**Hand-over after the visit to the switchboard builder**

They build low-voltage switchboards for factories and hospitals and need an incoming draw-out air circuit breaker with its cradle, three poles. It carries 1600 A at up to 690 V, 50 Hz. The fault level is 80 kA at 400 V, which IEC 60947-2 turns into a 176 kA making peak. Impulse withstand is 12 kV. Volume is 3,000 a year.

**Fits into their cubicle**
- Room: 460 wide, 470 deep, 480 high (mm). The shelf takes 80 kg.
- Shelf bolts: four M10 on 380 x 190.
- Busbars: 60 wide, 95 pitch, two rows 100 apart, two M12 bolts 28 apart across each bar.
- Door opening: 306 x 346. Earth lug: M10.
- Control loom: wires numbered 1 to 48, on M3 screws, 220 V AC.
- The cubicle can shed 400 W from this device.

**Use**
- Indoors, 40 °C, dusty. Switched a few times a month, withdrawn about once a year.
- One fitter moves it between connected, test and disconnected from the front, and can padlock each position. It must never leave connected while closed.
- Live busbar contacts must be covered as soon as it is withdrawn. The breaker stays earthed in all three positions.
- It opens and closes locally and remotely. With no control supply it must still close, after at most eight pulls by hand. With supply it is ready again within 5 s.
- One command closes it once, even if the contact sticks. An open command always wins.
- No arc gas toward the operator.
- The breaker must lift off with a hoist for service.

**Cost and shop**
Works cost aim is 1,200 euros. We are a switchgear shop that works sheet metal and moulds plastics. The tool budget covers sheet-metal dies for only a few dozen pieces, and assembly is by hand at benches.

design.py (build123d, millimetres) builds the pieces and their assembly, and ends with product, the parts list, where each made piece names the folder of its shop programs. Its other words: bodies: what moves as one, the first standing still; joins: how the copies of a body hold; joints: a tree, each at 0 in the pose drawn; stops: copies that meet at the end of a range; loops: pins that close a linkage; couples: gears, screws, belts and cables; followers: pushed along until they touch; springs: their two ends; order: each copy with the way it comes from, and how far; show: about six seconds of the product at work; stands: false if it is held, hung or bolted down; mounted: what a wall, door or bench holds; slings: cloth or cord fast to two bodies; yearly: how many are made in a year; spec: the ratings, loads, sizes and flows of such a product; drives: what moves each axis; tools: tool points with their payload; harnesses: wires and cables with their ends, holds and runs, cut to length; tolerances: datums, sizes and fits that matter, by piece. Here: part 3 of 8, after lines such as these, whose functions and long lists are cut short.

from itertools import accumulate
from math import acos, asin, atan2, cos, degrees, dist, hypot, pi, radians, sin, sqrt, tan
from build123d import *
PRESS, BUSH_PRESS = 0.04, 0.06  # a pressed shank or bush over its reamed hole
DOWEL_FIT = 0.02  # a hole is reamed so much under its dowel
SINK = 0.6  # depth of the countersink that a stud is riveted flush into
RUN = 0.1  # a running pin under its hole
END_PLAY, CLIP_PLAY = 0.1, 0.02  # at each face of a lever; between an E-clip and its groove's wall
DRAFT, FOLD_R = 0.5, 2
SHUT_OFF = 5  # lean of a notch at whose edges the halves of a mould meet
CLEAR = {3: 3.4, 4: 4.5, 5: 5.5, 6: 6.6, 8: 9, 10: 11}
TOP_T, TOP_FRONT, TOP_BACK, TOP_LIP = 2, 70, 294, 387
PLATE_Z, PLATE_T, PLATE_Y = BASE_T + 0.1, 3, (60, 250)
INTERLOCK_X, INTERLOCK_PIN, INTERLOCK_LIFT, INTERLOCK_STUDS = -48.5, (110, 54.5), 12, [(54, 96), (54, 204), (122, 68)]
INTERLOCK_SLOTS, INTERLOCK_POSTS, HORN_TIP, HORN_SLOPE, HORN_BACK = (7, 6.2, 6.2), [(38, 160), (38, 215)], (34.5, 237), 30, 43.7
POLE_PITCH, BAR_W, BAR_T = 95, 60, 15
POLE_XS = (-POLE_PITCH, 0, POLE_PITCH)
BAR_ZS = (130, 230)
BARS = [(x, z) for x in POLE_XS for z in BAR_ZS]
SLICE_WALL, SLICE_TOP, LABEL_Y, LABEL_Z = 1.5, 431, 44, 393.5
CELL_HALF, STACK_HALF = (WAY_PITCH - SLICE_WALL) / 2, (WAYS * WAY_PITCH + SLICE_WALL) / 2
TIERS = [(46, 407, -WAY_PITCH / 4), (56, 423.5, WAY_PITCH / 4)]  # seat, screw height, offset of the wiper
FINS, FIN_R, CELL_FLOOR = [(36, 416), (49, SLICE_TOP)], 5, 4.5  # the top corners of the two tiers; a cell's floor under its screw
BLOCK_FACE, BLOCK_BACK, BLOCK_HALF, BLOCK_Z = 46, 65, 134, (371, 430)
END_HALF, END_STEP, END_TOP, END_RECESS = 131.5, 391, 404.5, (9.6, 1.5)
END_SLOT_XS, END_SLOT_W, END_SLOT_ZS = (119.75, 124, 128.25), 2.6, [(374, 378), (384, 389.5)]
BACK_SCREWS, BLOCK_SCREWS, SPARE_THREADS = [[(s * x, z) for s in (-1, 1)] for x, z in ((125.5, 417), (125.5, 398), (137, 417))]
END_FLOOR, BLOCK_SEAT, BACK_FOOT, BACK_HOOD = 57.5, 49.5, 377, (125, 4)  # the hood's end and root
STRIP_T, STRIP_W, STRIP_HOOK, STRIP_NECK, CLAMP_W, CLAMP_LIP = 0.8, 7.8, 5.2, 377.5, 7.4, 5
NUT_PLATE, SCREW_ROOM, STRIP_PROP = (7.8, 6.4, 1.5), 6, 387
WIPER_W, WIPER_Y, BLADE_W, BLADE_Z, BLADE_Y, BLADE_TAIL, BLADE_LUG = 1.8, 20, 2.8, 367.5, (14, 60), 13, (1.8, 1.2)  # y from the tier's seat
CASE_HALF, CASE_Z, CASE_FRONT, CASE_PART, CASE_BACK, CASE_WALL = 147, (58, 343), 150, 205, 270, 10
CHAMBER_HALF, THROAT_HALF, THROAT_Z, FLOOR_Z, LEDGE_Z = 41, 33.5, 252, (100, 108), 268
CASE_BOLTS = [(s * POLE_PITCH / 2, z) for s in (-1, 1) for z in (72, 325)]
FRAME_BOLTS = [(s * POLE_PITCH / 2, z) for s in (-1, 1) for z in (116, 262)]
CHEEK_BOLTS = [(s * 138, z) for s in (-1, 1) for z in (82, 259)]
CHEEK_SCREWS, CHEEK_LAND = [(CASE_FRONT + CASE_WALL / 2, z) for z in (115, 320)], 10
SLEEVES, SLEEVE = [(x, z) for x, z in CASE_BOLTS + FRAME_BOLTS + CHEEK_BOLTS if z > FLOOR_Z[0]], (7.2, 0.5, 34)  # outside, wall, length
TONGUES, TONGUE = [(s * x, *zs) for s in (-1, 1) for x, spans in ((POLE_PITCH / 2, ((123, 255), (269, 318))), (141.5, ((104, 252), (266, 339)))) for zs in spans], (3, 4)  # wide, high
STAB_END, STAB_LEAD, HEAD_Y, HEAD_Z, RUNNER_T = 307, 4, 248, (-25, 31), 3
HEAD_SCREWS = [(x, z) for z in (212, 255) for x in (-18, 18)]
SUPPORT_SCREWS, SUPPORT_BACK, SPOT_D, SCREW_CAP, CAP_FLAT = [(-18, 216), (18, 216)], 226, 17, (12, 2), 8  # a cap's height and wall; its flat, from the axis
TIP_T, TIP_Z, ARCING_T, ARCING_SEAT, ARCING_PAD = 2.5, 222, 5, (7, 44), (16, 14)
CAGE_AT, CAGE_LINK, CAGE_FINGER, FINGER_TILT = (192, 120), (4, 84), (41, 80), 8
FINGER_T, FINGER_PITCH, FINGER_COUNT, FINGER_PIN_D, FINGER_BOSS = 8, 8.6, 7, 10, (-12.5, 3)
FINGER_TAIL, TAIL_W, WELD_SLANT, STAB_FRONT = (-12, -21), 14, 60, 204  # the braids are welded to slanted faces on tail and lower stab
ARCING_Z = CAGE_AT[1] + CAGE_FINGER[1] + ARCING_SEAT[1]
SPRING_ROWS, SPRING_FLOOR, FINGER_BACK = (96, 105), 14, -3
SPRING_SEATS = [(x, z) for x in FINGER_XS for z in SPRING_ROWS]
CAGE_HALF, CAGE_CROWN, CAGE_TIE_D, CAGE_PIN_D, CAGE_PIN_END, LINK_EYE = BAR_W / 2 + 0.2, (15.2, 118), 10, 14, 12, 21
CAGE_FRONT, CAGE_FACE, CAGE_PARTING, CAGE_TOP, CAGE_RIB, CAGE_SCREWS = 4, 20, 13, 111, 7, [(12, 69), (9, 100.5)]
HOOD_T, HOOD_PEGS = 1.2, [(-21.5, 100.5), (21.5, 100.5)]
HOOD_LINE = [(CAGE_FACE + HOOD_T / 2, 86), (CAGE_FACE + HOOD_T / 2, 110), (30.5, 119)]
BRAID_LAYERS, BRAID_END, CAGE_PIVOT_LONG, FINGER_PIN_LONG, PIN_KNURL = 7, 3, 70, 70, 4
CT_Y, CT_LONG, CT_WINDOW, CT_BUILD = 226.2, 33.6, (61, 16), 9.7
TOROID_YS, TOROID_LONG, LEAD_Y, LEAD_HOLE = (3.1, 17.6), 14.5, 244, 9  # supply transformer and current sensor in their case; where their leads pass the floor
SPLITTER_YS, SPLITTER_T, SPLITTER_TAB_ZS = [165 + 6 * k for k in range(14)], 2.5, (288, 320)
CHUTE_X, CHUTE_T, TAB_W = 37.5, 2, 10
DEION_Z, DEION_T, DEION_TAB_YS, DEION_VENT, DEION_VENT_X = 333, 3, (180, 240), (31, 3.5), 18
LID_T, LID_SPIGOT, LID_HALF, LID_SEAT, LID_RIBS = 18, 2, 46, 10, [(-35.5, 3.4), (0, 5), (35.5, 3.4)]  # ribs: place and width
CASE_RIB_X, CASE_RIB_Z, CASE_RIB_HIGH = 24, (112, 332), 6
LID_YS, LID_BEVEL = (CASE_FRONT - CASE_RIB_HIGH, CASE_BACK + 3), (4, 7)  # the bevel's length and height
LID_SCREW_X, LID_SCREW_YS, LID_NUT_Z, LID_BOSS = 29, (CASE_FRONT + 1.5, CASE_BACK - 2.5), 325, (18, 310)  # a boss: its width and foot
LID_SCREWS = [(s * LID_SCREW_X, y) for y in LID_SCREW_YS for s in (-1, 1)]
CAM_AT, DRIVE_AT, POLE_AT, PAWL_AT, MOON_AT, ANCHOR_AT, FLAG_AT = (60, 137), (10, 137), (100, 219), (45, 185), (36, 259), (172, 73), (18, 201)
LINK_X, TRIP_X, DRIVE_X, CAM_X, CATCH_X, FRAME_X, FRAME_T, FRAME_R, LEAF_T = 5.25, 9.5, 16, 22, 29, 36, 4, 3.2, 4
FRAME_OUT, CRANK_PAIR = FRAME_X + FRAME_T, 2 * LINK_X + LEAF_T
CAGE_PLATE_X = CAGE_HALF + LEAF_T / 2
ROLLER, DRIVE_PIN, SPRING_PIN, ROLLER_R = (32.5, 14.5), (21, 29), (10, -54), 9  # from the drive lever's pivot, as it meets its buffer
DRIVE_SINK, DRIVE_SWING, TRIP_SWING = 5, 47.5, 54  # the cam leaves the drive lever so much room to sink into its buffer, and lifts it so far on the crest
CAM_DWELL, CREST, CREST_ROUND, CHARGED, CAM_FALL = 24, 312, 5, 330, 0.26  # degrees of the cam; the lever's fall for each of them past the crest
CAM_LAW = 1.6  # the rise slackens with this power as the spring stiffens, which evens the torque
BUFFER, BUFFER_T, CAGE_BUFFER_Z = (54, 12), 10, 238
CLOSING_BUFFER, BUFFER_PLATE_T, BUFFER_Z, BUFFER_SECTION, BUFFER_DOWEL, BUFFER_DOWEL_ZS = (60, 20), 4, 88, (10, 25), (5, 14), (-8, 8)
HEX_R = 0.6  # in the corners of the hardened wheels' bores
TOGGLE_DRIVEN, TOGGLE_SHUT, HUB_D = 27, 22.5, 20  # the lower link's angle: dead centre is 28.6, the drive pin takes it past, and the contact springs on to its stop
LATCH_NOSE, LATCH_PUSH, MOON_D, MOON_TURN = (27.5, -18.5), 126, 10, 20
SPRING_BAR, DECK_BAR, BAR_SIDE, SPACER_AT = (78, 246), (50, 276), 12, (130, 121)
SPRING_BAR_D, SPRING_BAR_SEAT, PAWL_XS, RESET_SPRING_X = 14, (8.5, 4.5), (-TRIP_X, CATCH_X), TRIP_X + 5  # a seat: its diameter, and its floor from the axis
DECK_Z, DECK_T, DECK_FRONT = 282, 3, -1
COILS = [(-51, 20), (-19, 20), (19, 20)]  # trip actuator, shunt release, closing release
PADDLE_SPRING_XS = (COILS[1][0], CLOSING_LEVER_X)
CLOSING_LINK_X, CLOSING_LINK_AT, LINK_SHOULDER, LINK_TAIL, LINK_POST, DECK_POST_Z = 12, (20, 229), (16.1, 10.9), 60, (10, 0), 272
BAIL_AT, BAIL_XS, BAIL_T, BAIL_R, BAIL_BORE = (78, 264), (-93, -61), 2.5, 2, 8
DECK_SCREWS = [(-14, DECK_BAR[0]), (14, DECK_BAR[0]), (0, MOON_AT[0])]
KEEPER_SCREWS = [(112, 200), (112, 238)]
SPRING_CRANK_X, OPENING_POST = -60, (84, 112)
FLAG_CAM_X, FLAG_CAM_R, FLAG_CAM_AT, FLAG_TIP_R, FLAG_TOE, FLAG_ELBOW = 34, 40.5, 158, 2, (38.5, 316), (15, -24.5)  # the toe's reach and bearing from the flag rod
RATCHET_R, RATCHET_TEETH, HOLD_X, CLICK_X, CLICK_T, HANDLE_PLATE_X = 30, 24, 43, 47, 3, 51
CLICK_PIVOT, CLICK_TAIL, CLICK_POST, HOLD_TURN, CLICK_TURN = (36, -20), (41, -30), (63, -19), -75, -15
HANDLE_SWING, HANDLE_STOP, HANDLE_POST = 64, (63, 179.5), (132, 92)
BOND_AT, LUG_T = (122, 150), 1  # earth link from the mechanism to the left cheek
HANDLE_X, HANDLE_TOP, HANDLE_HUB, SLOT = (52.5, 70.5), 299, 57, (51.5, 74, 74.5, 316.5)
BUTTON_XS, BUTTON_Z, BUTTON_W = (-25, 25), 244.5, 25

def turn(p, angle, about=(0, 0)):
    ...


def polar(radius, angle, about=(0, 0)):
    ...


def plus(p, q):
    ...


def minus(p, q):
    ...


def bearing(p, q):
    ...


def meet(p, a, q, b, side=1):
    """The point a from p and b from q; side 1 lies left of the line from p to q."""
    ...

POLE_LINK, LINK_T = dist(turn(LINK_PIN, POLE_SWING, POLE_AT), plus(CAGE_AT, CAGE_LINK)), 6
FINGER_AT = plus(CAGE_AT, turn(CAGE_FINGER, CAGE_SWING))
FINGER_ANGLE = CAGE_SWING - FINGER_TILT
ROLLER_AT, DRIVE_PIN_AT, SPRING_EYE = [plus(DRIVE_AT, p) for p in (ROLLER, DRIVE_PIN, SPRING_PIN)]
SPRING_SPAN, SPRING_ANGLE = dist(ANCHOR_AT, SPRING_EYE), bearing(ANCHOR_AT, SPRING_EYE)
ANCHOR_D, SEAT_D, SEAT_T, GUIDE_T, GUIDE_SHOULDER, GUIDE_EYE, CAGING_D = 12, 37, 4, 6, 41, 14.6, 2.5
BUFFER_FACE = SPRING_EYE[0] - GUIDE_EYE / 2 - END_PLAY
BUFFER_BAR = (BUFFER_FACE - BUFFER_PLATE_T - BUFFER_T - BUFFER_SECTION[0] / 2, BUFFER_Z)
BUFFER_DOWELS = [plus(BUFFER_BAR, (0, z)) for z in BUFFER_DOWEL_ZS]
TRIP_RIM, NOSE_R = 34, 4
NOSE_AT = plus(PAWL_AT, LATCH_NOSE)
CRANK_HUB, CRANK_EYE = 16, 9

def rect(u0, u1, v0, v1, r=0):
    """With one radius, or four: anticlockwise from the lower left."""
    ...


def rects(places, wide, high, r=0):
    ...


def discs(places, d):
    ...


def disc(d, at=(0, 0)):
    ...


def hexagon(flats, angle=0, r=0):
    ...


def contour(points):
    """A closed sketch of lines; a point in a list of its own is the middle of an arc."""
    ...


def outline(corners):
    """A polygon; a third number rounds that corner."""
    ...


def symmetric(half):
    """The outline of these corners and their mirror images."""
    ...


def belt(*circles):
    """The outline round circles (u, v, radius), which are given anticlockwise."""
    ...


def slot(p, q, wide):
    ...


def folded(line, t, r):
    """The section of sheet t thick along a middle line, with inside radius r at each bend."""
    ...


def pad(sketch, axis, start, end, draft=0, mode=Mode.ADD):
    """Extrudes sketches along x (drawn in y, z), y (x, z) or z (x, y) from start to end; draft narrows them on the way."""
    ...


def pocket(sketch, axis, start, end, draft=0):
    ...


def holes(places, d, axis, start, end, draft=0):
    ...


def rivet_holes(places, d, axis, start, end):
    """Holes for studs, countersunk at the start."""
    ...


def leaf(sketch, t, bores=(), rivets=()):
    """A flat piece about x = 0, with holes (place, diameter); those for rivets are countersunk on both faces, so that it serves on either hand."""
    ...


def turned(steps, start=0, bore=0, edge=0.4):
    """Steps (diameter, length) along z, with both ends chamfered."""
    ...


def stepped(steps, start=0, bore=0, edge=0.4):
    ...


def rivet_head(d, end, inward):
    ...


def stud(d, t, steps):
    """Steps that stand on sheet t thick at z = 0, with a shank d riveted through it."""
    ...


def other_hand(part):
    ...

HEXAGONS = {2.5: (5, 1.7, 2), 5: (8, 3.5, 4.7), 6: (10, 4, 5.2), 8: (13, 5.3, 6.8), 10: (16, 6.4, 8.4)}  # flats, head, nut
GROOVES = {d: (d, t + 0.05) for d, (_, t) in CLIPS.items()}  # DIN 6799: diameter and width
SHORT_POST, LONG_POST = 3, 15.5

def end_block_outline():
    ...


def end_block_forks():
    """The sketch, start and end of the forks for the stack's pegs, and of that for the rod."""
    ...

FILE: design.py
def make_right_end_block():
    """Its two forks press the stack's pegs against the terminal back. y and z as in the cradle."""
    x, foot, w, screw, (side, deep) = STACK_HALF, BLOCK_Z[0], SLICE_WALL, BLOCK_SCREWS[1:], END_RECESS
    (_, low), (high, _) = END_SLOT_ZS
    with BuildPart() as piece:
        pad(end_block_outline(), "y", BLOCK_BACK, BLOCK_FACE, DRAFT)
        pocket([rect(u - END_SLOT_W / 2, u + END_SLOT_W / 2, *zs, 0.4) for u in END_SLOT_XS for zs in END_SLOT_ZS], "y", BLOCK_FACE, END_FLOOR - w, DRAFT)
        pocket(rects(screw, side, side, 0.8), "y", BLOCK_FACE, BLOCK_FACE + deep, 2)
        pocket([rect(x + 2, BLOCK_HALF - 2, END_STEP + w, END_TOP - w, 1), rect(x + 2, END_HALF - 2, low + w, high - w, 0.8)], "y", BLOCK_BACK, BLOCK_SEAT, DRAFT)
        pocket(rect(x + 2, END_HALF - 2, foot + 2, END_STEP - w, 0.8), "y", BLOCK_BACK, END_FLOOR, DRAFT)
        for fork in end_block_forks():
            pocket(*fork)
        holes(screw, 3.2, "y", BLOCK_FACE, BLOCK_SEAT)
    return piece.part


def make_left_end_block():
    return other_hand(make_right_end_block())


def make_terminal_back():
    """It insulates the stack from the top cover; its hood keeps arc gas off the blades."""
    half, (foot, top), (end, t), eaves = BLOCK_HALF, BLOCK_Z, BACK_HOOD, TOP_LIP - 0.5
    hood = [(half, eaves, 3), (half, foot), (half - t, foot), (half - t, eaves - t, 1)]
    with BuildPart() as piece:
        pad(rect(-half, half, BACK_FOOT, top, 1), "y", BLOCK_BACK, TOP_FRONT, 1)
        pocket(rect(2.5 - half, half - 2.5, BACK_FOOT - 3, top - 2.5, 2) - discs(BACK_SCREWS, 9.5), "y", TOP_FRONT, BLOCK_BACK + 2.5, 1)
        pad(symmetric(hood), "y", BLOCK_BACK, end, 1)
        pad(discs(BLOCK_SCREWS, 7), "y", BLOCK_BACK, BLOCK_SEAT, 1)
        holes(BLOCK_SCREWS, 2.45, "y", BLOCK_SEAT, BLOCK_SEAT + 9, DRAFT)
        holes(BLOCK_SCREWS, 3.5, "y", TOP_FRONT, BLOCK_SEAT + 10.5, 1)
        holes(BACK_SCREWS, CLEAR[4], "y", BLOCK_BACK, TOP_FRONT)
    return piece.part


def terminal_strip(tier):
    """About its screw: a hook over the nut, the pad, and the wiper."""
    _, z, leg = TIERS[tier]
    mid, neck, foot, tip = STRIP_T / 2, STRIP_NECK - z, BLADE_Z - z + STRIP_T / 2, WIPER_Y
    with BuildPart() as piece:
        leaf(folded([(4, STRIP_HOOK), (mid, STRIP_HOOK), (mid, neck)], STRIP_T, 2 * STRIP_T), STRIP_W)
        pad(folded([(mid, neck), (mid, foot + 6), (tip - 1.5, foot), (tip + 1.5, foot), (tip + 5, foot + 2.5)], STRIP_T, 2 * STRIP_T), "x", leg - WIPER_W / 2, leg + WIPER_W / 2)
        pocket(disc(3.2), "y", 0, STRIP_T)
    return piece.part


def make_nut_plate():
    wide, high, t = NUT_PLATE
    with BuildPart() as piece:
        pad(rects([(0, 0)], wide, high, 0.8)[0] - disc(3), "z", 0, t)
    return piece.part


def make_wire_clamp():
    """Its lip lies over the cell's floor and keeps it from turning."""
    mid, lip = STRIP_T / 2, STRIP_T / 2 + 0.1 - CELL_FLOOR
    with BuildPart() as piece:
        leaf(folded([(CLAMP_W / 2, mid), (lip, mid), (lip, CLAMP_LIP)], STRIP_T, STRIP_T), CLAMP_W)
        pocket(disc(3.2), "z", 0, STRIP_T)
    return piece.part


def make_lower_strip():
    return terminal_strip(0)


def make_upper_strip():
    return terminal_strip(1)


# ================================================================ Poles
def lid_screws(end):
    """Their places in the wall at this end of the housing."""
    return [(x + u, y) for x in POLE_XS for u, y in LID_SCREWS if abs(y - end) < CASE_WALL]


def nut_slots(end):
    """The sketch, start and end of the slots in which the lids' nuts lie, shut off from the chambers."""
    (flats, _, high), out, places = HEXAGONS[5], -1 if end < CASE_PART else 1, lid_screws(end)
    return [rect(x - flats / 2 - 0.2, x + flats / 2 + 0.2, LID_NUT_Z - high - 0.3, LID_NUT_Z + 0.1) for x, _ in places], "y", end + out * CASE_RIB_HIGH, places[0][1] - out * 0.6 * flats


def drilled_for_lids(pressing, end):
    with BuildPart() as piece:
        add(pressing)
        holes(lid_screws(end), CLEAR[5], "z", LID_NUT_Z - 8, CASE_Z[1])
    return piece.part


def leg_rooms(end):
    """The sketch, start and end of the rooms between the legs. They widen toward the closed end, so the cavity forms them."""
    return [rect(x - CHAMBER_HALF, x + CHAMBER_HALF, CASE_Z[0] - 5, FLOOR_Z[0], 1.5) - discs(CHEEK_BOLTS, 18) for x in POLE_XS], "y", end, CASE_PART


def pole_housing(end):
    """One half, from the parting to its closed end: three chambers on legs. Each narrows to a throat that drives the arc up into its chute."""
    out = -1 if end < CASE_PART else 1
    inner, proud = end - out * CASE_WALL, end + out * CASE_RIB_HIGH
    h, (z0, z1) = CHAMBER_HALF, CASE_Z
    side = [(h, FLOOR_Z[1], 1.5), (h, THROAT_Z - 4), (THROAT_HALF, THROAT_Z), (THROAT_HALF, LEDGE_Z - 0.5), (h, LEDGE_Z - 0.5), (h, z1 + 5)]
    pad(rect(-CASE_HALF, CASE_HALF, z0, z1, 2), "y", CASE_PART, end, DRAFT)
    pocket([Pos(x, 0) * symmetric(side) for x in POLE_XS], "y", CASE_PART, inner, DRAFT)
    pocket(*leg_rooms(end), DRAFT)
    holes([*CASE_BOLTS, *FRAME_BOLTS, *CHEEK_BOLTS], 7.5, "y", CASE_PART, end, DRAFT)
    (wide, foot), top = LID_BOSS, z1 - abs(end - CASE_PART) * tan(radians(DRAFT))
    pad([rect(x - wide / 2, x + wide / 2, foot, top, (3, 3, 0, 0)) for x, _ in lid_screws(end)], "y", end, proud, DRAFT)


def tongues(play=0):
    """They lap the joint of the two halves, so that no arc gas passes from a pole to the next or to the cheeks."""
    return [slot((x, low), (x, high), TONGUE[0] + play) for x, low, high in TONGUES]


LINK_WINDOWS = [(x, 198) for x in POLE_XS]
LEAD_NOTCHES = rects([(s * POLE_PITCH / 2, FLOOR_Z[0] - 7.5) for s in (-1, 1)], 30, 11)  # the transformers' leads cross the legs
CASE_BEVELS = [outline([(s * CASE_HALF, CASE_BACK), (s * (CASE_HALF - FOLD_R), CASE_BACK), (s * CASE_HALF, CASE_BACK - FOLD_R)]) for s in (-1, 1)]  # room for the cheeks' bends


def rear_pressing():
    with BuildPart() as piece:
        pole_housing(CASE_BACK)
        pad(tongues(), "y", CASE_PART, CASE_PART - TONGUE[1], 3)
        pad([rect(x - 34.5, x + 34.5, 116, 267, 5) for x in POLE_XS], "y", CASE_BACK, CASE_BACK + 9, 1)  # rims lengthen the creepage from stabs to bolts
        pocket([rect(x - 31.5, x + 31.5, *zs, 2) for x in POLE_XS for zs in ((119, 168), (171, 264))], "y", CASE_BACK + 9, CASE_BACK, 1)
        pocket([*rects(BARS, BAR_W + 0.6, BAR_T + 0.6), *discs([(x + u, z) for x in POLE_XS for u, z in HEAD_SCREWS], CLEAR[6])], "y", CASE_BACK - CASE_WALL, CASE_BACK, DRAFT)
        places = [(x + u, y) for x in POLE_XS for u, y in SUPPORT_SCREWS]
        holes(places, CLEAR[6], "z", FLOOR_Z[0], FLOOR_Z[1] + 1)
        holes(places, SPOT_D, "z", FLOOR_Z[0] - 1, FLOOR_Z[0] + 0.5)
        holes([(x, LEAD_Y) for x in POLE_XS], LEAD_HOLE, "z", FLOOR_Z[0] - 1, FLOOR_Z[1] + 1)
        pocket(LEAD_NOTCHES, "y", CASE_BACK, LEAD_Y - 7, 1)
        pocket(CASE_BEVELS, "z", *CASE_Z)
        pocket(*nut_slots(CASE_BACK), DRAFT)
    return piece.part


def make_rear_housing():
    return drilled_for_lids(rear_pressing(), CASE_BACK)


def front_pressing():
    with BuildPart() as piece:
        pole_housing(CASE_FRONT)
        pocket(tongues(0.4), "y", CASE_PART, CASE_PART - TONGUE[1] - 0.3, 3)
        pocket(rects(LINK_WINDOWS, 26, 44, 3), "y", CASE_FRONT + CASE_WALL, CASE_FRONT + 2.2, 1)
        pocket(rects(LINK_WINDOWS, 8, 42, 2), "y", CASE_FRONT + 2.2, CASE_FRONT, 1)
        pad([slot(*[(x + s * CASE_RIB_X, z) for z in CASE_RIB_Z], 4) for x in POLE_XS for s in (-1, 1)], "y", CASE_FRONT, CASE_FRONT - CASE_RIB_HIGH, 3)
        pocket(*nut_slots(CASE_FRONT), DRAFT)
        for s in (-1, 1):
            pad(rects([(s * (CASE_HALF - 1), z) for _, z in CHEEK_SCREWS], 2, CHEEK_LAND), "y", CASE_PART, CASE_FRONT)  # lands without draft, on which the cheeks lie flat
            holes(CHEEK_SCREWS, 3.6, "x", s * CASE_HALF, s * (CASE_HALF - 15))
    return piece.part


def make_front_housing():
    return drilled_for_lids(front_pressing(), CASE_FRONT)


def make_bolt_sleeve():
    """It insulates a tie bolt where it crosses the joint beside a chamber."""
    outside, wall, long = SLEEVE
    return stepped([(outside, long)], -long / 2, outside - 2 * wall, 0)


def make_screw_cap():
    """Bonded into its spot face, it covers the live head of a support screw. Its gate lies on the flat."""
    (high, wall), d = SCREW_CAP, SPOT_D - 2 * END_PLAY
    with BuildPart() as piece:
        pad(disc(d), "z", 0, high, 1)
        fillet(piece.edges().sort_by(Axis.Z)[-1], wall)
        pad(rect(-d, CAP_FLAT, -d, d), "z", 0, high, 1, Mode.INTERSECT)
        pocket(disc(d - 2 * wall), "z", 0, high - wall, 1)
    return piece.part


def stab(start):
    """A bar with a lead-in of 30 degrees for the cluster; z = 0 is its middle."""
    h, nose = BAR_T / 2, BAR_T / 2 - STAB_LEAD * tan(radians(30))
    leaf(outline([(start, -h), (STAB_END - STAB_LEAD, -h), (STAB_END, -nose), (STAB_END, nose), (STAB_END - STAB_LEAD, h), (start, h)]), BAR_W)


def make_upper_stab():
    with BuildPart() as piece:
        stab(HEAD_Y)
        leaf(rect(HEAD_Y, CASE_BACK - CASE_WALL, *HEAD_Z), BAR_W)
        holes([(x, z - BAR_ZS[1]) for x, z in HEAD_SCREWS], 6, "y", HEAD_Y, CASE_BACK)
    return piece.part


STAB_WELD = (STAB_FRONT, BAR_ZS[0] + BAR_T / 2 - TAIL_W * sin(radians(WELD_SLANT)))  # the lower edge of the braids' face


def make_lower_stab():
    edge = minus(STAB_WELD, (0, BAR_ZS[0]))
    with BuildPart() as piece:
        stab(STAB_FRONT)
        pocket(outline([edge, polar(TAIL_W, WELD_SLANT, edge), (STAB_FRONT, BAR_T / 2)]), "x", -BAR_W, BAR_W)
        holes(SUPPORT_SCREWS, 6, "z", -BAR_T, BAR_T)
    return piece.part


def make_fixed_tip():
    with BuildPart() as piece:
        leaf(outline([(0, -6), (0, 6), (-TIP_T, 6, 0.5), (-TIP_T, -6, 0.5)]), BAR_W)
    return piece.part


def make_fixed_arcing_tip():
    """Brazed to the stab's head and flush with the runner, which takes the arc over."""
    with BuildPart() as piece:
        pad(rects([(0, 0)], *ARCING_PAD, 1), "y", 0, -RUNNER_T)
    return piece.part


def make_arc_runner():
    with BuildPart() as piece:
        leaf(folded([(HEAD_Y - RUNNER_T / 2, 234), (HEAD_Y - RUNNER_T / 2, 266), (254, 284), (254, 332)], RUNNER_T, RUNNER_T), BAR_W)
        half, top = ARCING_PAD[0] / 2 + END_PLAY, ARCING_Z + ARCING_PAD[1] / 2 + END_PLAY
        pocket([*discs(HEAD_SCREWS[2:], CLEAR[6]), rect(-half, half, TIP_Z, top, 1)], "y", HEAD_Y - RUNNER_T, HEAD_Y)
    return piece.part


def support_forging(stock=0):
    """Parted at the pivot's height, with 3 degrees of draft; the stock lies on the stab's seat."""
    (y, z), top, seat, half = CAGE_AT, BAR_ZS[0] - BAR_T / 2 + stock, FLOOR_Z[1], BAR_W / 2
    lean = lambda v: abs(v - z) * tan(radians(3))
    heel = seat + (SUPPORT_BACK - CASE_PART) * tan(radians(DRAFT))
    side = [(half - lean(seat - 2), seat - 2), (half, z), (half - lean(z + 10), z + 10)]
    with BuildPart() as piece:
        leaf([outline([(y, z - 8), (CASE_PART, seat, 8), (SUPPORT_BACK - lean(heel), heel, 2), (SUPPORT_BACK, z), (SUPPORT_BACK - lean(top), top), (y + 10.5 - 1.5 * stock, top, 3), polar(8, 48, CAGE_AT)]),
              disc(16, CAGE_AT)], BAR_W + 2)
        pad(symmetric(side), "y", y - 10, SUPPORT_BACK + 2, mode=Mode.INTERSECT)
    return piece.part


def make_cage_support():
    forging = support_forging()
    with BuildPart() as piece:
        add(forging)
        holes([CAGE_AT], 8 - DOWEL_FIT, "x", -BAR_W, BAR_W)
        holes(SUPPORT_SCREWS, CLEAR[6], "z", FLOOR_Z[1], BAR_ZS[0])
    return piece.part


def make_cage_plate():
    """About the cage's pivot, as it stands when shut. Two of these carry the finger pin's load straight to the cage pin; they are not magnetic, so the current doesn't heat them."""
    with BuildPart() as piece:
        leaf(belt((0, 0, 10), (*CAGE_FINGER, 12), (*CAGE_CROWN, 8), (*CAGE_LINK, LINK_EYE / 2)) - outline([(4, 12, 3), (25, 58, 4), (6, 58, 4)]), LEAF_T,
             [((0, 0), 8.1), (CAGE_FINGER, FINGER_PIN_D), *[(p, CLEAR[4]) for p in CAGE_SCREWS]], [(CAGE_LINK, CAGE_PIN_END), (CAGE_CROWN, 8)])
    return piece.part


def cage_pressing():
    """Between the plates it seats the springs, and its rib stops the fingers' tails. It stands clear of the cage pin, and takes no part of a short circuit's load."""
    corner, boss = [plus(CAGE_FINGER, turn(p, -FINGER_TILT)) for p in (FINGER_TAIL, FINGER_BOSS)]
    low, high = [polar(run, bearing(corner, boss), corner) for run in (1, 1 + CAGE_RIB)]
    with BuildPart() as piece:
        for end in (CAGE_FRONT, high[0] + 1):
            pad(rect(-CAGE_HALF, CAGE_HALF, low[1], CAGE_TOP, 1), "y", CAGE_PARTING, end, DRAFT)
        pocket([outline([corner, high, (CAGE_FACE, high[1] + 2, 2), (CAGE_FACE, CAGE_TOP + 1), (CAGE_FINGER[0], CAGE_TOP + 1), (CAGE_FINGER[0], corner[1])]),
                belt((*CAGE_LINK, CAGE_PIN_D / 2 + 0.5), (0, CAGE_LINK[1], CAGE_PIN_D / 2 + 1))], "x", -CAGE_HALF, CAGE_HALF)
        with BuildPart(mode=Mode.SUBTRACT):  # the slot that guides the pole link
            pad(rects([(0, CAGE_LINK[1])], LINK_T + 0.5, 2 * LINK_EYE), "y", CAGE_FRONT, CAGE_FACE, DRAFT)
            pad(belt((*CAGE_LINK, LINK_EYE / 2 + 0.5), (0, CAGE_LINK[1], LINK_EYE / 2 + 1)), "x", -LINK_T, LINK_T, mode=Mode.INTERSECT)
        holes(SPRING_SEATS, 6.6, "y", CAGE_FACE, SPRING_FLOOR, 1)
        holes(HOOD_PEGS, 3, "y", CAGE_FACE, CAGE_FACE - 3)
    return piece.part


def make_cage():
    pressing = cage_pressing()
    with BuildPart() as piece:
        add(pressing)
        for s in (-1, 1):
            holes(CAGE_SCREWS, 3.6, "x", s * CAGE_HALF, s * (CAGE_HALF - 14))
    return piece.part


def make_finger_pin():
    """Hardened: at 176 kA peak the fingers load it with 9.7 kN, which is 810 MPa. The knurl on the end that goes in last keeps it in its plate."""
    return stepped([(FINGER_PIN_D - RUN / 2, FINGER_PIN_LONG - PIN_KNURL), (FINGER_PIN_D + BUSH_PRESS, PIN_KNURL)])


def make_cage_tie():
    """Riveted between the plates, it meets the buffer as the pole opens."""
    return lever_pin(CAGE_TIE_D, 8, CAGE_PLATE_X)


def make_cage_pin():
    """Riveted between the plates. At 176 kA peak the link bears on its middle with 9.2 kN, which is 540 MPa in its hardened skin and 450 under it."""
    return lever_pin(CAGE_PIN_D - RUN, CAGE_PIN_END, CAGE_PLATE_X)


def make_spring_hood():
    """Pegged and bonded to the cage, it reaches under the fingers' horns and keeps the arc's spatter off the springs."""
    with BuildPart() as piece:
        leaf(folded(HOOD_LINE, HOOD_T, 2), BAR_W)
        holes(SPRING_SEATS, 6.6, "y", CAGE_FACE, CAGE_FACE + HOOD_T)
        pad(discs(HOOD_PEGS, 2.8), "y", CAGE_FACE, CAGE_FACE - 2.7)
    return piece.part


def make_contact_finger():
    """About its pin, as it stands when shut. The middle one of each pole has its tip on the nose: it parts last and takes the arc.
    Tail and braid are longer than the tip's arm, so the current loop presses the tip on: at 176 kA peak with 375 N a finger, against 300 N of repulsion at the tip."""
    back = lambda z: turn((FINGER_BACK, z), FINGER_TILT)
    seat, nose, heel = HEAD_Y - 2 * TIP_T - CAGE_AT[0] - CAGE_FINGER[0], ARCING_SEAT[0], polar(TAIL_W, -WELD_SLANT, FINGER_TAIL)
    with BuildPart() as piece:
        leaf(outline([FINGER_TAIL, heel, (*polar(7, 90 - WELD_SLANT, heel), 4), (seat, -5, 8), (seat, 29, 1), (nose, 34, 2), (nose, 50.5, 3), (2, 55, 4), (-15, 55, 2), (-15, 49, 2),
                      (*back(42), 4), (*back(12), 2), (*FINGER_BOSS, 6)]), FINGER_T, [((0, 0), FINGER_PIN_D + 0.2)])
    return piece.part


def make_moving_tip(thick=TIP_T):
    with BuildPart() as piece:
        leaf(contour([(0, -5), (thick - 0.4, -5), [(thick, 0)], (thick - 0.4, 5), (0, 5)]), FINGER_T)
    return piece.part


def make_arcing_tip():
    return make_moving_tip(ARCING_T)


def make_braid():
    """Layers of flat copper braid with compacted ends, from the lower stab to a finger's tail. It lies in a bow with 8 of slack, which only deepens as the pole shuts;
    the bow points forward, the way that the current urges it."""
    leave, arrive = 90 + WELD_SLANT, FINGER_ANGLE + 90 - WELD_SLANT

    def strip(start, end, inset):
        low, high, bow = [], [], []
        for deep in (start, end):
            p, q = polar(deep, WELD_SLANT, STAB_WELD), plus(FINGER_AT, turn(polar(deep, -WELD_SLANT, FINGER_TAIL), FINGER_ANGLE))
            radius = dist(p, q) / 2 / sin(radians(leave - arrive) / 2)
            centre, solid = meet(p, radius, q, radius, -1), degrees(inset / radius)
            low.append(turn(p, -solid, centre))
            bow.append([turn(p, (arrive - leave) / 2, centre)])
            high.append(turn(q, solid, centre))
        return contour([*low, bow[1], *high[::-1], bow[0]])

    with BuildPart() as piece:
        leaf(strip(0, TAIL_W, 0), FINGER_T)
        pocket([strip(deep - 0.6, deep, BRAID_END) for deep in ((TAIL_W + 0.6) * k / BRAID_LAYERS for k in range(1, BRAID_LAYERS))], "x", -FINGER_T, FINGER_T)
    return piece.part


def link(long, wide, t, bore):
    with BuildPart() as piece:
        leaf(slot((0, 0), (long, 0), wide), t, [((0, 0), bore), ((long, 0), bore)])
    return piece.part


def make_pole_link():
    with BuildPart() as piece:
        leaf(belt((0, 0, CRANK_EYE), (POLE_LINK, 0, LINK_EYE / 2)), LINK_T, [((0, 0), 8.1), ((POLE_LINK, 0), CAGE_PIN_D)])
    return piece.part


def round_by(d):
    """The outline that keeps this distance from the transformers' window."""
    return rects([(0, 0)], CT_WINDOW[0] + 2 * d, CT_WINDOW[1] + 2 * d, d + 0.5)[0]

def lead_slot():
    return rects([(0, -CT_WINDOW[1] / 2 - CT_BUILD)], 10, 8), "y", 0, LEAD_Y - CT_Y + 5, SHUT_OFF


def make_transformer_case():
    with BuildPart() as piece:
        pad(round_by(CT_BUILD), "y", 0, CT_LONG, DRAFT)
        pocket(round_by(CT_BUILD - 1.1), "y", 0, CT_LONG - 1.5, DRAFT)
        pad(round_by(1.4), "y", CT_LONG - 1.5, 0, DRAFT)
        pocket(round_by(0.2), "y", CT_LONG, 0, DRAFT)
        pocket(*lead_slot())
    return piece.part


TOROID, TOROID_COVER, CORE_T = (3.2, 6.8), 1.5, 1.4  # a core's distances from the window; the depth of wire on it; four sheets
FORMER_HALF, WINDING_GAP = CT_WINDOW[1] / 2 + TOROID[1], (-1.5, 1.5, 0, 5.5)  # the gap's sides and ends
WINDING_FOOT = BAR_ZS[0] - FORMER_HALF - TOROID_COVER


def make_transformer_core():
    """So thin that it saturates early in each half-wave: this transformer only feeds the trip unit."""
    with BuildPart() as piece:
        pad(round_by(TOROID[1]) - round_by(TOROID[0]), "y", TOROID_COVER, TOROID_COVER + CORE_T)
    return piece.part


def former(start):
    """Its gate lies underneath, in the winding's gap."""
    with BuildPart() as piece:
        pad(round_by(TOROID[1]), "y", start, TOROID_LONG - TOROID_COVER, DRAFT)
        pocket(round_by(TOROID[0] + 0.1), "y", TOROID_LONG - TOROID_COVER, start, DRAFT)
    return piece.part


def make_core_former():
    return former(TOROID_COVER + CORE_T)


def make_sensor_former():
    """The sensor is a Rogowski coil: with no iron it reads true up to the short-circuit current."""
    return former(TOROID_COVER)


def make_toroid_winding():
    with BuildPart() as piece:
        pad(round_by(TOROID[1] + TOROID_COVER) - round_by(TOROID[0] - TOROID_COVER), "y", 0, TOROID_LONG)
        pocket(round_by(TOROID[1]) - round_by(TOROID[0]), "y", TOROID_COVER, TOROID_LONG - TOROID_COVER)
        pocket(rect(*WINDING_GAP), "z", -FORMER_HALF - TOROID_COVER, -FORMER_HALF)  # the turns part here for the inner lead
    return piece.part


def tab(middle, staked):
    """Up a plate's right edge: a tab through the chute's cheek, with its end spread or as it is blanked."""
    half, out = TAB_W / 2, CHUTE_X + CHUTE_T
    side = [(CHUTE_X, half), (out, half), (out, half + 0.6), (out + 0.8, half + 0.6)] if staked else [(CHUTE_X, half), (out + 0.9, half)]
    return [*[(x, middle - v) for x, v in side], *[(x, middle + v) for x, v in side[::-1]]]


def make_splitter(staked=True):
    side = [(4, 296, 3), (31, 272, 2), (CHUTE_X, 272, 1), *[p for z in SPLITTER_TAB_ZS for p in tab(z, staked)], (CHUTE_X, DEION_Z, 1)]
    with BuildPart() as piece:
        pad(symmetric(side), "y", -SPLITTER_T / 2, SPLITTER_T / 2)
    return piece.part


def make_deion_plate():
    """An insulating baffle on the splitters' top edges. Neighbouring gaps vent on opposite sides, so that the arc can't join up again over the stack."""
    middle = sum(DEION_TAB_YS) / 2
    vents = [((-1) ** k * DEION_VENT_X, y + 3) for k, y in enumerate(SPLITTER_YS)]
    with BuildPart() as piece:
        pad([*rects([(0, middle)], 2 * CHUTE_X, 98, 2), *rects([(0, y) for y in DEION_TAB_YS], 2 * (CHUTE_X + CHUTE_T), TAB_W)], "z", 0, DEION_T)
        pocket(rects(vents, *DEION_VENT, 1), "z", 0, DEION_T)
    return piece.part


def make_chute_cheek():
    with BuildPart() as piece:
        leaf(rect(CASE_FRONT + CASE_WALL + 0.2, CASE_BACK - CASE_WALL - 0.2, LEDGE_Z, CASE_Z[1], 2), CHUTE_T)
        pocket(rects([(y, z) for y in SPLITTER_YS for z in SPLITTER_TAB_ZS], SPLITTER_T + 0.15, TAB_W + 0.15), "x", -CHUTE_T, CHUTE_T)
        pocket(rects([(y, DEION_Z + DEION_T / 2) for y in DEION_TAB_YS], TAB_W + 0.15, DEION_T + 0.15), "x", -CHUTE_T, CHUTE_T)
    return piece.part


def make_chute_lid():
    """A deep grille on four screws. Its ribs bear on the baffle and its rim on the cheeks, and hold the chute down against 5 bar, which is 3.3 kN.
    When the breaker is hoisted off the rails, its rear end passes 43 in front of the terminal block, and would without its bevel."""
    inside, rear, (long, high) = (CASE_FRONT + CASE_WALL + 0.5, CASE_BACK - CASE_WALL - 0.5), LID_YS[1], LID_BEVEL
    with BuildPart() as piece:
        pad(rect(-LID_HALF, LID_HALF, *LID_YS, 4), "z", 0, LID_T, 1)
        pocket(outline([(rear, LID_T - high), (rear, LID_T), (rear - long, LID_T)]), "x", -LID_HALF, LID_HALF)
        pad(rect(0.1 - CHUTE_X, CHUTE_X - 0.1, *inside, 2), "z", 0, -LID_SPIGOT, 2)
        pad([rect(x - wide / 2, x + wide / 2, inside[0] + 2, inside[1] - 2, 1) for x, wide in LID_RIBS], "z", -LID_SPIGOT, DEION_Z + DEION_T - CASE_Z[1], 2)
        pocket(rects([(s * DEION_VENT_X, y + 3) for s in (-1, 1) for y in SPLITTER_YS], 29, 3.6, 1.2), "z", LID_T, -LID_SPIGOT, DRAFT)
        pocket([disc(11, (x, y)) if y < CASE_PART else slot((x, y), (x, rear), 11) for x, y in LID_SCREWS], "z", LID_T, LID_SEAT, 1)
        holes(LID_SCREWS, CLEAR[5] + 0.3, "z", LID_SEAT, 0, DRAFT)
    return piece.part


# ================================================================ Mechanism frame
HOLD_PIVOT, HOLD_POST = [plus(CAM_AT, turn(p, HOLD_TURN)) for p in (CLICK_PIVOT, CLICK_POST)]
TIE_BARS = [SPACER_AT, DECK_BAR, SPRING_BAR]


def frame_plate(bores, studs):
    """Its inner face is x = 0; two flanges bolt to the pole housing. The studs stand on its outer face."""
    root, middle = CASE_FRONT - FRAME_T - FRAME_R, CASE_FRONT - FRAME_T / 2
    with BuildPart() as piece:
        pad(outline([(2, 112, 5), (-11.5, 103, 3), (-11.5, 75, 3), (51, 75), (56, 60, 3), (184, 60, 5), (184, 92, 5), (root - 3, 92, 3), (root - 3, DECK_Z, 3), (6, DECK_Z), (2, DECK_Z - 4)]), "x", 0, FRAME_T)
        for z in sorted({z for _, z in FRAME_BOLTS}):
            pad(folded([(FRAME_T / 2, root - 4), (FRAME_T / 2, middle), (24, middle)], FRAME_T, FRAME_R), "z", z - 15, z + 15)
        holes([(x - FRAME_X, z) for x, z in FRAME_BOLTS if x > 0], 6, "y", root, CASE_FRONT)
        pocket([slot(POLE_AT, (CASE_FRONT, POLE_AT[1]), 20.2), disc(20, CAM_AT), disc(MOON_D, MOON_AT), disc(4, FLAG_AT),
                disc(10, ANCHOR_AT), *discs(TIE_BARS, CLEAR[6]), disc(CLEAR[5], BUFFER_BAR), *discs(BUFFER_DOWELS, BUFFER_DOWEL[0] - DOWEL_FIT), *discs(KEEPER_SCREWS, 5),
                *[disc(d, p) for p, d in bores]], "x", 0, FRAME_T)
        for p, d in ((DRIVE_AT, 8), (PAWL_AT, 10)):
            rivet_holes([p], d, "x", FRAME_T, 0)
        for p, d in studs:
            rivet_holes([p], d, "x", 0, FRAME_T)
    return piece.part


def make_right_frame_plate():
    return frame_plate([(HOLD_PIVOT, 5), (HOLD_POST, 4), (HANDLE_POST, 4)], [(HANDLE_STOP, 8)])


def make_left_frame_plate():
    return other_hand(frame_plate([(BOND_AT, 4), (INTERLOCK_POSTS[0], 4)], [(OPENING_POST, 8), (BAIL_AT, 8), *[(p, 5) for p in INTERLOCK_STUDS]]))


def tie_bar(d, grooves=()):
    """Screwed between the frame plates, with grooves for springs' hooks; z runs as x does."""
    with BuildPart() as piece:
        turned([(d, 2 * FRAME_X)], -FRAME_X)
        for s in (-1, 1):
            pocket(disc(6), "z", s * FRAME_X, s * (FRAME_X - 12))
        for x in grooves:
            pocket(disc(d + 1) - disc(d - 3), "z", x - 1, x + 1)
    return piece.part


def make_spacer():
    return tie_bar(12, (-RESET_SPRING_X, RESET_SPRING_X, *PAWL_XS))


def make_buffer_bar():
    """At each end two dowels take the closing blow, and a screw ties the frame plate."""
    with BuildPart() as piece:
        leaf(rects([(0, 0)], *BUFFER_SECTION), 2 * FRAME_X)
        for s in (-1, 1):
            pocket([disc(5), *discs([(0, z) for z in BUFFER_DOWEL_ZS], BUFFER_DOWEL[0] - DOWEL_FIT)], "x", s * FRAME_X, s * (FRAME_X - 13))
    return piece.part


def make_deck_bar():
    with BuildPart() as piece:
        leaf(rects([(0, 0)], BAR_SIDE, BAR_SIDE), 2 * FRAME_X)
        for s in (-1, 1):
            pocket(disc(6), "x", s * FRAME_X, s * (FRAME_X - 13))
        holes([(x, 0) for x, _ in DECK_SCREWS[:2]], 5, "z", -BAR_SIDE, BAR_SIDE)
    return piece.part


def slab(size, t):
    with BuildPart() as piece:
        pad(rects([(0, 0)], *size, 1), "z", 0, t)
    return piece.part


def make_buffer():
    """90 Shore A. It stops a cage as it opens, with 1.6 J."""
    return slab(BUFFER, BUFFER_T)


def make_closing_buffer():
    """90 Shore A, 3 kN/mm. It stops the drive lever once the toggle is over centre: 7 J in 2.2, or the spring's whole 18 J in 3.5.
    The links' heels would land at 3.8 and the rollers at 4.3."""
    return slab(CLOSING_BUFFER, BUFFER_T)


def make_buffer_plate():
    """Bonded to the closing buffer, it spreads the drive levers' blow over the whole pad."""
    return slab(CLOSING_BUFFER, BUFFER_PLATE_T)


def make_spring_bar():
    """It has seats for the springs of the two half-moon shafts."""
    bar = tie_bar(SPRING_BAR_D)
    with BuildPart() as piece:
        add(bar)
        holes([(0, x) for x in PADDLE_SPRING_XS], SPRING_BAR_SEAT[0], "x", -SPRING_BAR_D, -SPRING_BAR_SEAT[1])
    return piece.part


def make_cam_bush():
    return stepped([(20 + BUSH_PRESS, FRAME_T + 0.8), (24, FRAME_X - CAM_STACK - 0.2)], -FRAME_T - 0.8, bore=15)


def make_drive_stub():
    """Riveted to a frame plate at z = 0, pointing inward."""
    return stud(8, FRAME_T, [(14, FRAME_X - DRIVE_X - LEAF_T / 2 - 0.2), (10 - RUN, LEAF_T + 1)])


def make_closing_post():
    return stud(10, FRAME_T, [(14, FRAME_X - CATCH_X - LEAF_T / 2 - END_PLAY), (8 - RUN, LEAF_T + 2 * END_PLAY), GROOVES[6], (8 - RUN, 1.2)])


def make_trip_post():
    long = FRAME_X - TRIP_X - LEAF_T / 2 - END_PLAY
    with BuildPart() as piece:
        turned([(10, FRAME_T), (14, long)], -FRAME_T)
        rivet_head(10, -FRAME_T, 1)
        pocket(disc(7), "z", long - 14, long)
    return piece.part


def make_pawl_stud():
    """Its head lies sunk in the trip pawl, so that the toggle passes."""
    return stepped([(7 + PRESS, 12), (8 - RUN, 2.7), (11, 1.4)], -12)


def make_keeper():
    """It shuts the frame plate's slot behind the pole shaft."""
    with BuildPart() as piece:
        leaf(rect(2, 22, -27, 27, 3), FRAME_T, [((0, 0), 20.2), *[(minus(p, POLE_AT), CLEAR[5]) for p in KEEPER_SCREWS]])
    return piece.part


DECK_POST = (CLOSING_LINK_X - PLATE_T / 2 - SHORT_POST, DECK_POST_Z)


def make_deck():
    """It carries the three coils; its front flange guides the buttons."""
    y, z = DECK_FRONT + DECK_T / 2, DECK_Z + DECK_T / 2
    with BuildPart() as piece:
        pad(folded([(y, 226), (y, z), (60, z)], DECK_T, FOLD_R), "x", -FRAME_OUT, FRAME_OUT)
        pad(rect(-66, -30, 7, 36, 3), "z", DECK_Z, DECK_Z + DECK_T)
        pocket([*discs(COILS, 8.3), *discs(DECK_SCREWS, CLEAR[5])], "z", DECK_Z, DECK_Z + DECK_T)
        pocket([*discs([(x, BUTTON_Z) for x in BUTTON_XS], 5.2), disc(4, DECK_POST)], "y", DECK_FRONT, DECK_FRONT + DECK_T)
    return piece.part


def make_latch_bearing():
    with BuildPart() as piece:
        leaf(rect(-8, 8, -8, DECK_Z - MOON_AT[1]), 10, [((0, 0), 6)])
        chamfer(piece.edges().filter_by(GeomType.CIRCLE), SINK)
        pocket(disc(5), "z", 10, DECK_Z - MOON_AT[1])
    return piece.part


# ================================================================ Charging
CAM_HEX, RATCHET_HEX, CAM_T, CAM_WASHER_T, CAM_GROOVE, MOTOR_FLATS = 16, 12, 6, 2, HANDLE_X[1] + 0.5, (9, 92, 110)
CAM_STACK = FLAG_CAM_X + CAM_WASHER_T / 2
CAM_FLATS = CAM_HEX - RUN  # cams and catch slide onto the hexagons, between the shoulders, washers and bushes
CAM_SEATS = [(CAM_FLATS, -CAM_STACK, CAM_T / 2 - CAM_X), (CAM_FLATS, CAM_X - CAM_T / 2, CAM_STACK),
             (RATCHET_HEX + PRESS, HOLD_X - LEAF_T / 2, CLICK_X + LEAF_T / 2 + 0.3)]  # across flats, from, to


def turned_cam_shaft():
    with BuildPart() as piece:
        turned([(15 - RUN, 2 * FRAME_OUT + 2), (12 - RUN, CAM_GROOVE - FRAME_OUT - 1), GROOVES[9], (12 - RUN, MOTOR_FLATS[2] - CAM_GROOVE - GROOVES[9][1])], -FRAME_OUT - 1)
        pad(disc(HUB_D - RUN), "z", CAM_T / 2 - CAM_X, CAM_X - CAM_T / 2)
        for flats, start, end in CAM_SEATS:
            pad(disc(round(1.13 * flats, 1)), "z", start, end)
    return piece.part


def make_cam_shaft():
    """z runs as x does: hexagons for cams, catch and ratchets, two flats for the motor."""
    shaft, (wide, *span) = turned_cam_shaft(), MOTOR_FLATS
    with BuildPart() as piece:
        add(shaft)
        for flats, start, end in CAM_SEATS:
            pocket(disc(HUB_D) - hexagon(flats), "z", start, end)
        pocket([rect(-7, 7, wide / 2, 7), rect(-7, 7, -7, -wide / 2)], "z", *span)
    return piece.part


def make_cam_washer():
    """These fill the shaft between cams, catch and bushes."""
    with BuildPart() as piece:
        leaf(disc(25) - hexagon(CAM_HEX + 0.2), CAM_WASHER_T)
    return piece.part


def make_flag_cam():
    """Its finger lifts the charge flag only from the crest on, as the cam runs up to its pawl, and slips past the flag's toe when the breaker closes."""
    with BuildPart() as piece:
        leaf([disc(25), belt((0, 0, 8), (*polar(FLAG_CAM_R, FLAG_CAM_AT), FLAG_TIP_R))], CAM_WASHER_T)
        pocket(hexagon(CAM_HEX + RUN), "x", -CAM_WASHER_T, CAM_WASHER_T)
    return piece.part


def cam_lift(angle):
    past = angle - CREST
    if past < 0:
        return DRIVE_SWING - (DRIVE_SWING + DRIVE_SINK) * min(past / (CAM_DWELL - CREST), 1) ** CAM_LAW
    return DRIVE_SWING - CAM_FALL * (past ** 2 / (2 * CREST_ROUND) if past < CREST_ROUND else past - CREST_ROUND / 2)


def make_cam():
    """Past the crest the spring urges the cam on against its pawl, with twice the friction of rollers and bushes. Let go, the roller drops into the relief."""
    roller = lambda a: turn(minus(plus(DRIVE_AT, turn(ROLLER, cam_lift(a))), CAM_AT), -a)
    face = lambda a: polar(ROLLER_R, bearing(roller(a), roller(a + 0.1)) - 90, roller(a))
    rise = [face(a) for a in (*range(0, CREST - 8, 8), *range(CREST - 9, CHARGED + 4, 3))]
    foot = polar(11.5, bearing((0, 0), rise[-1]) + 14)
    with BuildPart() as piece:
        leaf(Face(Wire([Edge.make_spline([Vector(p) for p in rise]), Edge.make_line(rise[-1], foot), Edge.make_line(foot, rise[0])])), CAM_T)
        fillet(piece.edges().filter_by(Axis.X).sort_by_distance((0, *foot))[0], 2)
        pocket(hexagon(CAM_HEX, r=HEX_R), "x", -CAM_T, CAM_T)
    return piece.part


def make_closing_catch():
    """At full charge its lobe stands against the closing pawl."""
    lobe = turn(minus(polar(-2 * NOSE_R, LATCH_PUSH, NOSE_AT), CAM_AT), -CHARGED)
    with BuildPart() as piece:
        leaf(belt((0, 0, 14), (*lobe, NOSE_R)), LEAF_T)
        pocket(hexagon(CAM_HEX, r=HEX_R), "x", -LEAF_T, LEAF_T)
    return piece.part


def make_drive_lever():
    """A flat beside the spring's eye meets the buffer."""
    flat, top = minus((BUFFER_FACE, BUFFER_Z + CLOSING_BUFFER[1] / 2 + 2), SPRING_EYE)
    with BuildPart() as piece:
        leaf([belt((0, 0, 11), (*ROLLER, 8), (*DRIVE_PIN, 8)), belt((0, 0, 12), (*SPRING_PIN, GUIDE_EYE / 2), (20, -4, 6))], LEAF_T, [((0, 0), 10)], [(ROLLER, 6), (DRIVE_PIN, 8), (SPRING_PIN, 8)])
        pocket(Pos(*SPRING_PIN) * outline([(flat, -9), (flat, top, 4), (flat - 14, top + 14), (flat - 14, -9)]), "x", -LEAF_T, LEAF_T)
    return piece.part


def lever_pin(d, shank, half):
    """Riveted between two levers, whose middles lie at z = -half and half."""
    with BuildPart() as piece:
        turned([(shank, LEAF_T), (d, 2 * half - LEAF_T), (shank, LEAF_T)], -half - LEAF_T / 2)
        for s in (-1, 1):
            rivet_head(shank, s * (half + LEAF_T / 2), -s)
    return piece.part


def make_drive_pin():
    return lever_pin(10 - RUN, 8, DRIVE_X)


def make_roller():
    return stepped([(2 * ROLLER_R, 6.6)], 0.2, bore=8)


def make_roller_stud():
    return stud(6, LEAF_T, [(8 - RUN, 7), (11, 1.4)])


def make_hub_sleeve():
    return stepped([(23, CAM_X - CAM_T / 2 - TRIP_X - LEAF_T / 2 - 0.2)], bore=HUB_D)


def make_guide_sleeve():
    return stepped([(12, DRIVE_X - (LEAF_T + GUIDE_T) / 2 - 0.15)], bore=10, edge=0.2)


def make_anchor_bar():
    return stepped([(10 + PRESS, FRAME_T), (ANCHOR_D, 2 * FRAME_X), (10 + PRESS, FRAME_T)], -FRAME_OUT)


GUIDE_SLOT = GUIDE_T + 0.5  # it takes the guide's plate as rolled


def make_spring_collar():
    with BuildPart() as piece:
        pad(disc(SEAT_D) - rects([(0, 0)], GUIDE_SLOT, 24.3), "z", 0, SEAT_T)
    return piece.part


SEAT_SPIGOT, SEAT_SLOT, SEAT_RELIEF = 25, rect(-GUIDE_SLOT / 2, GUIDE_SLOT / 2, -12.15, 0.15 - ANCHOR_D / 2), rect(-GUIDE_T / 2 - 2, GUIDE_T / 2 + 2, -13, 2 - ANCHOR_D / 2, 1)


def make_spring_seat():
    """Its spigot centres the spring, its saddle sits on the anchor bar, and the guide's tail runs through it."""
    with BuildPart() as piece:
        pad(disc(SEAT_D) - SEAT_SLOT, "z", 0, SEAT_T + 2)
        pad(disc(SEAT_SPIGOT) - SEAT_RELIEF, "z", 0, -6)
        holes([(0, SEAT_T + ANCHOR_D / 2 + 0.2)], ANCHOR_D + 0.4, "x", -SEAT_D, SEAT_D)
    return piece.part


def make_spring_guide():
    """Its eye sits on the drive lever's pin, its tail rides on the anchor bar. A pin through the tail's hole cages the spring behind its seat until the unit is in place."""
    half, body, end = [(0, 5), (GUIDE_SHOULDER - 8, 5, 3), (GUIDE_SHOULDER - 5, 17, 2), (GUIDE_SHOULDER, 17), (GUIDE_SHOULDER, 12)], 103, SPRING_SPAN + 12
    with BuildPart() as piece:
        leaf([disc(GUIDE_EYE), outline([*half, (end, 12, 2), (end, ANCHOR_D / 2, 2), (body, ANCHOR_D / 2, 1), (body, -12, 4), *[(p[0], -p[1], *p[2:]) for p in half[::-1]]])], GUIDE_T,
             [((0, 0), 10), ((SPRING_SPAN - 5, 9), CAGING_D)])
    return piece.part


def ratchet(missing=()):
    pitch, root = 360 / RATCHET_TEETH, RATCHET_R - 3.5
    with BuildPart() as piece:
        leaf(outline([p for k in range(RATCHET_TEETH) for p in ((*polar(root, k * pitch), 0.5), (*polar(RATCHET_R + 0.2, k * pitch), 0.4))[:1 if k in missing else 2]]), LEAF_T)
        pocket(hexagon(RATCHET_HEX, r=HEX_R), "x", -LEAF_T, LEAF_T)
    return piece.part


def make_holding_ratchet():
    return ratchet()


def make_driving_ratchet():
    """A gap in the teeth lets the handle idle once the spring is charged."""
    return ratchet(range(1, 6))


def make_click():
    """About its pivot."""
    at = lambda u, v: minus((u, v), CLICK_PIVOT)
    with BuildPart() as piece:
        leaf([belt((0, 0, 6), (*at(*CLICK_TAIL), 3.5)), outline([(*at(RATCHET_R - 3.36, -0.3), 0.6), at(30.6, -8), at(31, -18), at(41, -17), (*at(35, -0.3), 2)])], CLICK_T,
             [((0, 0), 6), (at(*CLICK_TAIL), 2.5)])
    return piece.part


def make_click_stud():
    return stepped([(5 + PRESS, 3), (6 - RUN, 5), (10, 1.2)], -3)


HANDLE_SPRING_AT = polar(30, 12)
